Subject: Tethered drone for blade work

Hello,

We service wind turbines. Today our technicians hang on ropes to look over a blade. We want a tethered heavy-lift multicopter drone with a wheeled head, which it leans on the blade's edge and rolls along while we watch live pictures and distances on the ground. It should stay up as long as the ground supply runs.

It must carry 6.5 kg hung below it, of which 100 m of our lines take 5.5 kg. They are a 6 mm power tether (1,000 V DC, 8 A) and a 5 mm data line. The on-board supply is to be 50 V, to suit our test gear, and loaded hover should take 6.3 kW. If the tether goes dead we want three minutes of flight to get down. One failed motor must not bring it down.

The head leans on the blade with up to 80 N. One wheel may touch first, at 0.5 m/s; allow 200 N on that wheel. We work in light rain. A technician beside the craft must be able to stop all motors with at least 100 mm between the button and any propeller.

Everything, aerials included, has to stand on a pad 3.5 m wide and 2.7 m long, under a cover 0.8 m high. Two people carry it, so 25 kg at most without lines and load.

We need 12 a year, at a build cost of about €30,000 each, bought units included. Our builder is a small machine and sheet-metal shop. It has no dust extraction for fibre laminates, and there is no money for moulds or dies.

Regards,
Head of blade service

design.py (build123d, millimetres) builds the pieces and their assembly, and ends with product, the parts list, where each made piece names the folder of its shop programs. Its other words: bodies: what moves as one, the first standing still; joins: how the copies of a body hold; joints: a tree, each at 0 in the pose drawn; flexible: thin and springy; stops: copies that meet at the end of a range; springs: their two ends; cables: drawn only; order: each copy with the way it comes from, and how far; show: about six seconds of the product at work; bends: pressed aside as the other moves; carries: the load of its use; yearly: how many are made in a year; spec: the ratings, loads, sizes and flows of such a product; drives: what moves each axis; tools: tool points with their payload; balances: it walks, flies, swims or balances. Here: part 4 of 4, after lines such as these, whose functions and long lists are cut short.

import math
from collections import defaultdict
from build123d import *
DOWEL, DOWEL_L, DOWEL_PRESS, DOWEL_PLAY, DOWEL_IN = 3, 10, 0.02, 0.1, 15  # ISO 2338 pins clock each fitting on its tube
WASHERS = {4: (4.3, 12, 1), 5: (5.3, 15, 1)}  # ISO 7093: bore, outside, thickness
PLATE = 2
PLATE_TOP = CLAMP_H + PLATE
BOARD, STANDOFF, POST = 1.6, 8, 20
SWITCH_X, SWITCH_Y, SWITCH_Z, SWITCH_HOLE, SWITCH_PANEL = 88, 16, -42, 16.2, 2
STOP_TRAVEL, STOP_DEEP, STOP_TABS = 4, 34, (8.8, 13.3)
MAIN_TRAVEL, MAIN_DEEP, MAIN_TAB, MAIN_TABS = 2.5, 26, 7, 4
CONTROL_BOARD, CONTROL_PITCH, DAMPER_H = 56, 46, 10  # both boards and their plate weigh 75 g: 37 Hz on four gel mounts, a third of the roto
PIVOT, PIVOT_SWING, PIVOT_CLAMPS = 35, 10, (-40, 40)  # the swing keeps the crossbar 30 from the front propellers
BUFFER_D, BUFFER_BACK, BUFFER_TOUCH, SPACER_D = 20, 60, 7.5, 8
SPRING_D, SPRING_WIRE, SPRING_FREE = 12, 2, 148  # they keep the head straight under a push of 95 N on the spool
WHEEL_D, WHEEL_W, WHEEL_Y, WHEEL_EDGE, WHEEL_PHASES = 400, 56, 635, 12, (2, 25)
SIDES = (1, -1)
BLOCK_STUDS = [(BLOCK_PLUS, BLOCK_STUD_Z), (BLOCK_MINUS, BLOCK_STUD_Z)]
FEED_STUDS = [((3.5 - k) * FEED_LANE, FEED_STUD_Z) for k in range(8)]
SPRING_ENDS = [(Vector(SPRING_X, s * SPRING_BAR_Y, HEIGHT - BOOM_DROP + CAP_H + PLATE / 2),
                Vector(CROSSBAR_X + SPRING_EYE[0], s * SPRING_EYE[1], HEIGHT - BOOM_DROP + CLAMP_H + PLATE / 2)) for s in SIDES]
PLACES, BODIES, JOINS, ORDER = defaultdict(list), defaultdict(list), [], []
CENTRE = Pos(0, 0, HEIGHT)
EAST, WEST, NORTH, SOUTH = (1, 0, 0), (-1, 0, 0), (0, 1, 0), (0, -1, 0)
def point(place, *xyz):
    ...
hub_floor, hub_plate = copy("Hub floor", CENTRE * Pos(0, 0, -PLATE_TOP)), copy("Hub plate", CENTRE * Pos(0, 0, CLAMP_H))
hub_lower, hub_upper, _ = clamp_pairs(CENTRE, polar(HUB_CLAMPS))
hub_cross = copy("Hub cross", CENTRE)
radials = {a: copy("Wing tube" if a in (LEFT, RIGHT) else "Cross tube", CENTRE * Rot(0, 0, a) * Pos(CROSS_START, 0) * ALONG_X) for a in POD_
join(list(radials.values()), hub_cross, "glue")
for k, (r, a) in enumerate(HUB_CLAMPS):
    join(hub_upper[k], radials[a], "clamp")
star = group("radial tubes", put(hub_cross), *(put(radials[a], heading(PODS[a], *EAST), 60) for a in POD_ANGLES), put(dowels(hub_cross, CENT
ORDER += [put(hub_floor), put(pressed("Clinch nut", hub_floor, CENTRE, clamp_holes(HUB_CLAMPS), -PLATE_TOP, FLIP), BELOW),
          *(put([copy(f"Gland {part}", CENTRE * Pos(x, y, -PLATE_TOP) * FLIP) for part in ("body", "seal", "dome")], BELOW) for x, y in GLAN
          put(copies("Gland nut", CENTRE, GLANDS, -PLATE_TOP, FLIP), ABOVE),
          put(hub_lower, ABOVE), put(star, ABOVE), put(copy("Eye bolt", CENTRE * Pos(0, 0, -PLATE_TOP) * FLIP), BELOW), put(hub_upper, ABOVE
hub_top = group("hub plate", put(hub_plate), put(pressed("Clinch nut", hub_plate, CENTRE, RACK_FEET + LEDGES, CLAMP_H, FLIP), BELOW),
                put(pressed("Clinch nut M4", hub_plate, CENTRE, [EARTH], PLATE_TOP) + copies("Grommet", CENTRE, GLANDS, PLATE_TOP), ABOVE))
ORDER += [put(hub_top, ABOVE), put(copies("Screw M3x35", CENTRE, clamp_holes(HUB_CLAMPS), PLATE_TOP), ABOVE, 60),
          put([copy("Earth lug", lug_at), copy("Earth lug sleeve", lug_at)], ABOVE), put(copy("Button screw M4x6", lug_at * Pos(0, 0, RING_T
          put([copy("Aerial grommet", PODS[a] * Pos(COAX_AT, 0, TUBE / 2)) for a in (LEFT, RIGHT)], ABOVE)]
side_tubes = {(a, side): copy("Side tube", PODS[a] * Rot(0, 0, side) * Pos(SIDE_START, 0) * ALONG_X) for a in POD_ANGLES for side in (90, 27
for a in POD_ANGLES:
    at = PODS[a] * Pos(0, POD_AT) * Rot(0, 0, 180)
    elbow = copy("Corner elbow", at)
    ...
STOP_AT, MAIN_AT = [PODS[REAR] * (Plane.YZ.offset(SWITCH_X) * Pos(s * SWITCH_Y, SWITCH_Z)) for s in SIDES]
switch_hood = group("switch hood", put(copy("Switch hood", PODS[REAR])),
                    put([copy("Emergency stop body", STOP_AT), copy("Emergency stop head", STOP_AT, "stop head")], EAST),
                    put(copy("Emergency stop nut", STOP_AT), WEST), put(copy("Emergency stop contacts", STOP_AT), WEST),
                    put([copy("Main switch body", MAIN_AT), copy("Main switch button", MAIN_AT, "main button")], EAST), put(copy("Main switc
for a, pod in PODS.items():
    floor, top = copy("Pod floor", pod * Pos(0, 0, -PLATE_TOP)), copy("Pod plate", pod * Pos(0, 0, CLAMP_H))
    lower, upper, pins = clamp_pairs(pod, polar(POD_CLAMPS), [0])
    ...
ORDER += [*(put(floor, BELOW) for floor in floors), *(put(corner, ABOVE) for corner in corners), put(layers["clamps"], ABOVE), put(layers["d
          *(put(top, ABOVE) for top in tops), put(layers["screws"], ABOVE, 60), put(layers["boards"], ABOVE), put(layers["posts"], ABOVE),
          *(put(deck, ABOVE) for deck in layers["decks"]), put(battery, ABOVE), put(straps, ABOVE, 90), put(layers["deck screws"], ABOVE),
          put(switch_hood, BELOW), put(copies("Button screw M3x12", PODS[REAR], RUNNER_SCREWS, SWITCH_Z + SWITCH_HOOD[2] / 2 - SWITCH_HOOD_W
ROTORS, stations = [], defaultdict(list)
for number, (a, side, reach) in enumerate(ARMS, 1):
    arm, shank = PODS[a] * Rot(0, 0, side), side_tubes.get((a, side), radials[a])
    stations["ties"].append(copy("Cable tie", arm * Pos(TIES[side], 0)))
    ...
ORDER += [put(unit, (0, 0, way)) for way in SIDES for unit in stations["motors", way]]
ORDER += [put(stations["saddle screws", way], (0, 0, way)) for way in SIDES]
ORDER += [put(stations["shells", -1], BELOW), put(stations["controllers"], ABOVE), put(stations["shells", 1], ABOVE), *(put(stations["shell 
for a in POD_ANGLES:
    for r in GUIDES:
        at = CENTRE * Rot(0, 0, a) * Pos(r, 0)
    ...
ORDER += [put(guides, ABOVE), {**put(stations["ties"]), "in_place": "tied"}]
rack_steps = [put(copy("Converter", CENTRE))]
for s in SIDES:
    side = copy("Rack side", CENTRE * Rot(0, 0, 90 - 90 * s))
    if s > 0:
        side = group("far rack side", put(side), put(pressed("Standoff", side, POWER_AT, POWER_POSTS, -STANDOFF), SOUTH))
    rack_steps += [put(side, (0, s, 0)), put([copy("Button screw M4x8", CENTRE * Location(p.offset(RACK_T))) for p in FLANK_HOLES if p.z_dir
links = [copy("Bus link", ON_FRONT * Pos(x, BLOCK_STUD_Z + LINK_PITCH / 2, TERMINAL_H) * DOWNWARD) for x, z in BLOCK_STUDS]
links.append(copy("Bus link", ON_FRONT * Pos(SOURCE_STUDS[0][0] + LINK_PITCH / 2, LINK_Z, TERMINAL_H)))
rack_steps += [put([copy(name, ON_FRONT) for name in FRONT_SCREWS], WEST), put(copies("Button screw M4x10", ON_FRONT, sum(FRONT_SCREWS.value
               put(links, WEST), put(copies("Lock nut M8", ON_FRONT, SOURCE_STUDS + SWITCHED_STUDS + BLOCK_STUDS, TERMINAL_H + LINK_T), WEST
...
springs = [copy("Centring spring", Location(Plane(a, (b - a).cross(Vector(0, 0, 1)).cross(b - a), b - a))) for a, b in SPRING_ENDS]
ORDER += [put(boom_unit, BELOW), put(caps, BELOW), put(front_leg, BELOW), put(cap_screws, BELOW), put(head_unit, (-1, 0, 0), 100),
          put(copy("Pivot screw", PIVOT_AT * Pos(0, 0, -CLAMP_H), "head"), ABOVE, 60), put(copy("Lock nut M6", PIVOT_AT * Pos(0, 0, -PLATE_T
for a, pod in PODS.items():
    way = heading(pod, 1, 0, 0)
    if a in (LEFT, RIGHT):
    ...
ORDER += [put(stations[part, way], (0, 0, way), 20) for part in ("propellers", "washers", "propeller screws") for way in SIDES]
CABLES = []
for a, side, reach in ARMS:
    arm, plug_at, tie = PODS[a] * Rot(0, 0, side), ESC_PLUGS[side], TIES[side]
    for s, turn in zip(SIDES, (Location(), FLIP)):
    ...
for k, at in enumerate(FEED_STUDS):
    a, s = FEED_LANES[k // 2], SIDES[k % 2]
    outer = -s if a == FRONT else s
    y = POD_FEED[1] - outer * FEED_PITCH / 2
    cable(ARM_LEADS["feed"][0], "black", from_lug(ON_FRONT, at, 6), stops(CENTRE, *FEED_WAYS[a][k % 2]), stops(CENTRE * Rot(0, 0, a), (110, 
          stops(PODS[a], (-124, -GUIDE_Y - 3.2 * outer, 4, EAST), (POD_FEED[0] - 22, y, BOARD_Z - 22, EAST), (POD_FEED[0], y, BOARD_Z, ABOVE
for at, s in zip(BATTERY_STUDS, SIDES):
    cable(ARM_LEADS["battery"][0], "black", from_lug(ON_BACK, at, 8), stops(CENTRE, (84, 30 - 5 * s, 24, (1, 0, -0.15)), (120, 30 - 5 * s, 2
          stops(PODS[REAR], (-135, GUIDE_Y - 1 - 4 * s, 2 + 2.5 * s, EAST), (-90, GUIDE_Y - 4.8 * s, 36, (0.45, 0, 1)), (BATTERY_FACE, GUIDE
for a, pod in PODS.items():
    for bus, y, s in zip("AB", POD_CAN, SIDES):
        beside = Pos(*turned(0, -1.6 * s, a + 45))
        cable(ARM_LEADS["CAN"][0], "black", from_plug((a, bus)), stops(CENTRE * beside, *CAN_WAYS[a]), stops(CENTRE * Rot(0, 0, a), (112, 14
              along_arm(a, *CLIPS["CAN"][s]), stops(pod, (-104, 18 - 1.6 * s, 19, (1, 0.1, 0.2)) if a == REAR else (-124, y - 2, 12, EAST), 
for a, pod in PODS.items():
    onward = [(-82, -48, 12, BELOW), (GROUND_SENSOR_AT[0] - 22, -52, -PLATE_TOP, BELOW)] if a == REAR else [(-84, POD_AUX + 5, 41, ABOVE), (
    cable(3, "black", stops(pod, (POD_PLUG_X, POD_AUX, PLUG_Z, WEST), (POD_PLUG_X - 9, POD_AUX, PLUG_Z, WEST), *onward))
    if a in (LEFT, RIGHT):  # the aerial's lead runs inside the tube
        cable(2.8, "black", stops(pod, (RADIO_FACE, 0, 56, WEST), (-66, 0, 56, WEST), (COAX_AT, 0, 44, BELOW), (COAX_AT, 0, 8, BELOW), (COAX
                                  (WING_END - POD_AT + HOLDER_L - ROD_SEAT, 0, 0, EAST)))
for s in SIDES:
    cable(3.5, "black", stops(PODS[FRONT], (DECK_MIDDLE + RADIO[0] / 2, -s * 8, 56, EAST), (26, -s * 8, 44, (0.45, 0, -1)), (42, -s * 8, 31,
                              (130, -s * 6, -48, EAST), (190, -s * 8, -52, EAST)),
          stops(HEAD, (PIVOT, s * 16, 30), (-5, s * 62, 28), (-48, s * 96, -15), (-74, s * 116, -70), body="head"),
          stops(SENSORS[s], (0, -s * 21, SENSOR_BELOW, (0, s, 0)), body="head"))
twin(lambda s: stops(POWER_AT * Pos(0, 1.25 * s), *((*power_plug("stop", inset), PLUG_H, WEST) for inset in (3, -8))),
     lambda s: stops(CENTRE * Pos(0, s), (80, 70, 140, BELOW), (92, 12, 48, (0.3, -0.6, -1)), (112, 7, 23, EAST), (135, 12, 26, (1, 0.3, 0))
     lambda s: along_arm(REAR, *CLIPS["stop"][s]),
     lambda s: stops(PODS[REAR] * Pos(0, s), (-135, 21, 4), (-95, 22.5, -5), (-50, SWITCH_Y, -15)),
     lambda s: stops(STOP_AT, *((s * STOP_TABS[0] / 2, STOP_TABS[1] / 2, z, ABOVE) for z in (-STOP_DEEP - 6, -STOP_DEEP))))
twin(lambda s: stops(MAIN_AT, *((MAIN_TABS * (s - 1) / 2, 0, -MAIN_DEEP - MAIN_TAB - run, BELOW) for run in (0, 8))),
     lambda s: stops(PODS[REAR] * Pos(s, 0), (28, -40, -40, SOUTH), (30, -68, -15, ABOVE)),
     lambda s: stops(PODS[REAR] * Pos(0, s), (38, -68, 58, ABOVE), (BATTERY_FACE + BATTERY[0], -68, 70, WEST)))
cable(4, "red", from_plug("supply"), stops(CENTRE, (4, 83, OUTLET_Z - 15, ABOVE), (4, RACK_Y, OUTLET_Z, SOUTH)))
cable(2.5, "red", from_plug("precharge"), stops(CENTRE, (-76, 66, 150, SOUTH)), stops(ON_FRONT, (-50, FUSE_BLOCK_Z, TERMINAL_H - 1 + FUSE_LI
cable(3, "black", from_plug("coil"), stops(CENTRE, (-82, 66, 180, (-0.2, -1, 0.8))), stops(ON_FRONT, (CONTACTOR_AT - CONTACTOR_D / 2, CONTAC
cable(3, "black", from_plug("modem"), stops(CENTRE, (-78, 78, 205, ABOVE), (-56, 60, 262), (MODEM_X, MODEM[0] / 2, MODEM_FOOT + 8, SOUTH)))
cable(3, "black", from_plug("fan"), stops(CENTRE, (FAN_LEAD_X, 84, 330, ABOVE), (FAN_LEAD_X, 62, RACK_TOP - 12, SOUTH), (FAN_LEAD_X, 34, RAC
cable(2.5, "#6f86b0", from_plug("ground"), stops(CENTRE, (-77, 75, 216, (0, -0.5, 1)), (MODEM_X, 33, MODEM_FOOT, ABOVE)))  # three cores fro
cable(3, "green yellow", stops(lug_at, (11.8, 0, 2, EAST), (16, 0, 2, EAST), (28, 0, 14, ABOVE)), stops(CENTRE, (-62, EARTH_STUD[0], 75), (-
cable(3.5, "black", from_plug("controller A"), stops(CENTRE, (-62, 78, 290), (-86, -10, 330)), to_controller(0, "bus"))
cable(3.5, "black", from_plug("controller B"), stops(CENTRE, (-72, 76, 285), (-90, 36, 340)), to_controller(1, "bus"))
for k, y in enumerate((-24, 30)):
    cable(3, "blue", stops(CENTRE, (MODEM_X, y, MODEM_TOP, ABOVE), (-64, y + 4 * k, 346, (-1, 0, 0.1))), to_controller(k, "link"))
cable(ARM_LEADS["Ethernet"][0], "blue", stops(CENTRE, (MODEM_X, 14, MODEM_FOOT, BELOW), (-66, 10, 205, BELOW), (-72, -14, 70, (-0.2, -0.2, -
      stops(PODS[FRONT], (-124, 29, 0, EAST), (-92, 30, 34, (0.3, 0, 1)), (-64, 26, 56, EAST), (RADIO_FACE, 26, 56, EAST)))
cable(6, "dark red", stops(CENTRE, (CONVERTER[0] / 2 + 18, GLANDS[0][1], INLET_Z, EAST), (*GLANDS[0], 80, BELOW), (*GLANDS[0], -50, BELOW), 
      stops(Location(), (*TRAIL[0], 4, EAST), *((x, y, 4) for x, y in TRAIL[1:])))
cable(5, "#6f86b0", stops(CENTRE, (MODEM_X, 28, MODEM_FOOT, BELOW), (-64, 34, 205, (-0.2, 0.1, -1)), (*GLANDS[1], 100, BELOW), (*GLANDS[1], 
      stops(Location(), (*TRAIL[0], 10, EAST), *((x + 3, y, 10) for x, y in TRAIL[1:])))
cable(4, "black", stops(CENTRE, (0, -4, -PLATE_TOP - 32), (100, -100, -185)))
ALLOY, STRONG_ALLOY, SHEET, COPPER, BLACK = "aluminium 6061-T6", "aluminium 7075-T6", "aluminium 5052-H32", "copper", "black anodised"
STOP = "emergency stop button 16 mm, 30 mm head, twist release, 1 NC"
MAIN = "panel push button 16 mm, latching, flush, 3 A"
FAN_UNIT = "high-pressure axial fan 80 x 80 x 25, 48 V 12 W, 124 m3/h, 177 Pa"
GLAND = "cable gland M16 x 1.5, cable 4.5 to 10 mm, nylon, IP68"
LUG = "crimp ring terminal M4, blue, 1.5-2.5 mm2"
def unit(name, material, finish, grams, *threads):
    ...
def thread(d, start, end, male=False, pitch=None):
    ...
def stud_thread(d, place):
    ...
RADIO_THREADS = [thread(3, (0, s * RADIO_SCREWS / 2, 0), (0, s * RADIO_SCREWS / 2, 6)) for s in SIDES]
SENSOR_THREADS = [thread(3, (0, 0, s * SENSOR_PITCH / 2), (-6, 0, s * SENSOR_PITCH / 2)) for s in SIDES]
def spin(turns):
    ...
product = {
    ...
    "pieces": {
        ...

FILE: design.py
        "Fuse block": unit("DC fuse block 350 A with return bar, four 80 A 58 V MIDI fuses and a fused 5 A tap", "PBT", "black plastic", 190,
                           *(stud_thread(d, Pos(*at)) for d, studs in ((8, BLOCK_STUDS), (6, FEED_STUDS)) for at in studs)),
        "Battery": unit("lithium battery pack 12S 44.4 V 5.5 Ah, 30 C and 60 C peak, keyed 330 A socket, with protection, balancer, thermistor, fuse, and soft start by a remote switch",
                        "lithium cells in shrink sleeve", "blue plastic", 1660),
        "Data modem": unit("tether data modem, one Ethernet and two serial ports, 12 V 2 W", "aluminium", "aluminium", 70),
        "Radio": unit("radio modem 433 MHz, serial, 12 V 2 W", "aluminium", "aluminium", 55, *RADIO_THREADS),
        "Video encoder": unit("video encoder and sensor interface, Ethernet and serial, 12 V 2 W", "aluminium", "aluminium", 55, *RADIO_THREADS),
        "Camera": unit("colour camera, 100 degree lens, sealed, 12 V 1.5 W", "aluminium", BLACK, 80, *SENSOR_THREADS),
        "Range sensor": unit("scanning laser range sensor, 100 degree fan, sealed, 12 V 1.5 W", "ABS", "black plastic", 50, *SENSOR_THREADS),
        "Ground sensor": unit("visual navigation camera with 150 m altimeter, gives position, heading and height, sealed, serial, 12 V 4 W", "aluminium", BLACK, 85, *SENSOR_THREADS),
        "Fan frame": unit(FAN_UNIT, "pbt, glass-filled", "black plastic", 65),
        "Fan rotor": unit(FAN_UNIT, "pbt, glass-filled", "dark grey plastic", 45),
        "Main switch body": unit(MAIN, "stainless steel 304", "stainless steel", 13.7, thread(16, (0, 0, 0), (0, 0, -15), True, 1)),
        "Main switch button": unit(MAIN, "stainless steel 304", "stainless steel", 2.3),
        "Main switch nut": unit(MAIN, "nickel brass", "nickel", 2.4, thread(16, (0, 0, -SWITCH_PANEL), (0, 0, -SWITCH_PANEL - 3), pitch=1)),
        "Emergency stop body": unit(STOP, "pa6", "black plastic", 5, thread(16, (0, 0, -9.5), (0, 0, -0.5), True, 1)),
        "Emergency stop head": unit(STOP, "pa6", "red plastic", 6),
        "Emergency stop nut": unit(STOP, "pa6", "grey plastic", 1.5, thread(16, (0, 0, -SWITCH_PANEL - 3.9), (0, 0, -SWITCH_PANEL), pitch=1)),
        "Emergency stop contacts": unit(STOP, "pa6", "grey plastic", 5),
        "Gland body": unit(GLAND, "pa6", "red plastic", 3.3, thread(16, (0, 0, 1), (0, 0, -7), True)),
        "Gland seal": unit(GLAND, "rubber", "black rubber", 1),
        "Gland dome": unit(GLAND, "pa6", "red plastic", 2.1),
        "Gland nut": unit(GLAND, "pa6", "black plastic", 1.3, thread(16, (0, 0, -PLATE), (0, 0, -PLATE - 5))),
        "Eye bolt": unit("eye bolt M6, 75 kg, stainless A2", "stainless steel 304", "stainless steel", 45, thread(6, (0, 0, -13), (0, 0, 0), True)),
        "Damper": unit("silicone gel mount 8 x 10 M3, stud and tapped hole, 1 N/mm", "silicone", "black rubber", 1.6, thread(3, (0, 0, 0), (0, 0, -5), True), thread(3, (0, 0, DAMPER_H), (0, 0, DAMPER_H - 5))),
        "Foot": unit("rubber ferrule for 18 mm tube", "rubber EPDM", "black rubber", 5),
        "Bumper": unit("rubber ferrule for 22 mm tube", "rubber EPDM", "black rubber", 11),
        "Tube plug": unit("rubber stopper for a 19 mm bore, flanged", "rubber EPDM", "black rubber", 3),
        "Boom plug": unit("rubber stopper for a 28 mm bore, flanged", "rubber EPDM", "black rubber", 5),
        "Rod cap": unit("rubber ferrule for 8 mm tube", "rubber EPDM", "white rubber", 1),
        "Grommet": {**unit("rubber grommet for a 12 mm hole, 12 x 8, 2 mm panel", "rubber", "black rubber", 0.95), "flexible": True},
        "Aerial grommet": {**unit("rubber grommet for a 5 mm hole, 5 x 3, 1.5 mm panel", "rubber", "black rubber", 0.19), "flexible": True},
        "Cable tie": {**unit("cable tie 3.6 x 140, nylon, 180 N", "pa66", "black plastic", 0.71), "flexible": True},
        "Earth lug": unit(LUG, "copper, tinned", "tin", 0.74),
        "Earth lug sleeve": unit(LUG, "pvc", "blue plastic", 0.09),
        "Feed lug": unit("bare ring terminal 10 mm2, M6", "copper, tinned", "tin", 3.6),
        "Battery lug": unit("bare ring terminal 25 mm2, M8", "copper, tinned", "tin", 6.6),
        "Centring spring": unit(f"extension spring {SPRING_WIRE} x {SPRING_D}, free length {SPRING_FREE} over the loops, 2.2 N/mm, stainless", "stainless spring steel 301", "blackened steel", 51),
        "Stop buffer": unit("rubber sleeve 20 x 8 x 28, 70 Shore A", "rubber EPDM", "black rubber", 8.9),
        "Pivot screw": unit("shoulder screw 8 x 30, M6, ISO 7379, 12.9", "alloy steel 12.9", "blackened steel", 19, thread(6, (0, 0, -2), (0, 0, -11), True)),
        "Pivot bush": unit("flanged plain bush 8 x 10 x 10, flange 15, plastic", "filled pa6 with solid lubricant", "dark grey plastic", 0.55),
        **{f"{where} bearing {ring} ring": {"bought": f"BEARING {size}", "finish": "blackened steel"} for where, size in (("Wheel", 6001), ("Spool", 6805)) for ring in ("inner", "outer")},
        **{f"Washer M{d}": unit(f"large or penny washer ISO7093 M{d}, {WASHERS[d][1]} x {WASHERS[d][2]}, zinc steel", "mild steel", "zinc steel", grams) for d, grams in ((4, 0.77), (5, 1.21))},
        "Standoff": {"bought": f"STANDOFF M3x{STANDOFF}"},
        "Deck post": unit("male-female hexagon standoff M3 x 20 + 6, 5.5 across flats, aluminium", "aluminium", "aluminium", 1.4, thread(3, (0, 0, -0.75), (0, 0, -6), True), thread(3, (0, 0, POST), (0, 0, POST - 6))),
        "Clinch nut": {"bought": "CLINCH M3"},
        "Clinch nut M4": {"bought": "CLINCH M4"},
        "Insert": {"bought": "INSERT M3x4"},
        "Dowel": {"bought": f"ISO2338 {DOWEL}x{DOWEL_L}"},
        "Shell screw": {"bought": "TAPPING 2.9x16", "finish": "blackened steel"},
        "Set screw": {"bought": "ISO4026 M3x8"},
        **{piece: {"bought": f"{standard} {piece.split()[-1]}", "finish": "blackened steel"}
           for start, standard in (("Screw M", "ISO4762"), ("Button screw M", "ISO7380"), ("Nut M", "ISO4032"), ("Lock nut M", "ISO10511")) for piece in PLACES if piece.startswith(start)},
    },
    "bodies": dict(BODIES),
    "joins": JOINS,  # screws in metal that have no lock nut also get threadlocker, and pressed bearing rings a retaining compound
    "joints": [
        *({"name": rotor["name"], "type": "hinge", "on": "frame", "moves": rotor["name"], "at": rotor["at"], "axis": [0, 0, 1]} for rotor in ROTORS),
        {"name": "head pivot", "type": "hinge", "on": "frame", "moves": "head", "at": point(PIVOT_AT, 0, 0, 0), "axis": [0, 0, 1], "range": [-PIVOT_SWING, PIVOT_SWING]},
        *({"name": name, "type": "hinge", "on": "head", "moves": name, "at": point(AXLE, 0, y, 0), "axis": [0, 1, 0]} for name, y in (("spool", 0), ("far wheel", WHEEL_Y), ("near wheel", -WHEEL_Y))),
        {"name": "emergency stop", "type": "slide", "on": "frame", "moves": "stop head", "at": point(STOP_AT, 0, 0, 27), "axis": list(WEST), "range": [0, STOP_TRAVEL]},
        {"name": "main switch", "type": "slide", "on": "frame", "moves": "main button", "at": point(MAIN_AT, 0, 0, 2), "axis": list(WEST), "range": [0, MAIN_TRAVEL]},
    ],
    "stops": [{"joint": "head pivot", "at": -s * BUFFER_TOUCH, "between": [buffer, eye]} for s, buffer in zip(SIDES, buffers)],
    "bends": [[buffer, eye] for buffer in buffers],
    "springs": [{"copy": spring, "from": ["frame", list(a)], "to": ["head", list(b)]} for spring, (a, b) in zip(springs, SPRING_ENDS)],
    # 185 KV gives 0.052 N m an ampere: 7 A for good and 11 A at the peak, at up to 7000 rpm
    "drives": [{"joint": rotor["name"], "by": rotor["motor"], "rated": 0.36, "peak": 0.57, "speed": 42000, "brake": False} for rotor in ROTORS],
    "tools": [{"on": "Eye bolt-1", "at": point(CENTRE, 0, 0, -PLATE_TOP - 28), "payload_kg": 6.5}],
    "carries": [{"on": ["Eye bolt-1"], "newtons": 64}],
    # Rails:
    #   1000 V DC, 8 A: ground station, with its fuse and earth fault trip - red tether (3 x 0.75 mm2, 35 g/m) - gland - converter. Its earth core goes on from the case to the hub plate.
    #     With the blue line (20 g/m), 100 m weigh 5.5 kg.
    #   50 V source, 126 A in loaded hover, 308 A at the motors' peak: the converter gives up to 160 A and holds that; the battery (25 mm2, M8) gives the rest, or all for a 2 minute landing.
    #     The converter keeps it charged. The main switch in the hood works the pack's own switch: with it and the tether off, nothing is live.
    #   50 V bus: source - link - 350 A contactor - link - fuse block (links 54 mm2, M8) - an 80 A slow fuse and an 8 mm2 feed for each pod (36 A in hover, 88 A peak; M6 lugs, soldered at the pod) -
    #     pod board - a 15 A fuse and an XT30 lead for each 20 A speed controller - three phases in one sleeve - motor. No encoders or brakes.
    #   50 V, 5 A: converter's outlet - power board, ahead of the contactor. It feeds the fan (0.25 A), the stop circuit and the rails below. Only plugs that may be swapped are alike.
    #   50 V stop circuit, 2 A fuse: emergency stop - the ground's kill relay - a latch that holds itself - contactor's coil. The button or the ground's stop so cuts all motors, tether and battery alike.
    #     Releasing it starts nothing: the ground's start button sets the latch, which charges the bus through a 2 A slow fuse and 6.8 ohms, and the coil pulls in once the bus has 85%.
    #     Two buttons on the ground close these relays' 12 V coils through three cores of the blue line, and a broken line works neither; the radios can then still stop the motors through the pod boards.
    #   12 V, 0.5 A, power board: data modem, and the ground's two relays.
    #   5 V, 0.5 A, twice, power board: one for each control board, which makes its own 3.3 V.
    #   12 V and 3.3 V, 0.5 A, each pod board: radio, ground sensor, or video encoder with camera and range sensor; and the pod's processor.
    # Signals: blue line - data modem - serial links - control boards. Camera and range sensor - encoder - Ethernet along the front arm - data modem.
    #   Each control board has a CAN bus of its own, a single line with 120 ohms at each end: it runs out and back along each arm in turn, through the power board.
    #   A pod's processor hears both buses, gives each speed controller its own PWM line, and passes on what its radio or sensor says.
    #   It also measures the 50 V bus, so that the controllers know when the battery has taken over and how much is left.
    # A speed controller's PWM pair joins the sleeve of its supply lead at the plug, and an aerial's lead ends in a plug in the rod's bare bore
    "cables": CABLES,
    "order": ORDER,
    "show": [
        {"move": {**spin(1), "head pivot": PIVOT_SWING, "far wheel": 45, "spool": 90}, "seconds": 1.5, "steady": True},
        {"move": {**spin(3), "head pivot": -PIVOT_SWING, "far wheel": 135, "near wheel": 90, "spool": 360}, "seconds": 2.5, "steady": True},
        {"move": {**spin(5), "head pivot": 0, "far wheel": 270, "near wheel": 225, "spool": 720}, "seconds": 2, "steady": True},
    ],
    "spec": {"grams": 18500, "volts": 50, "watts": 6300},
}
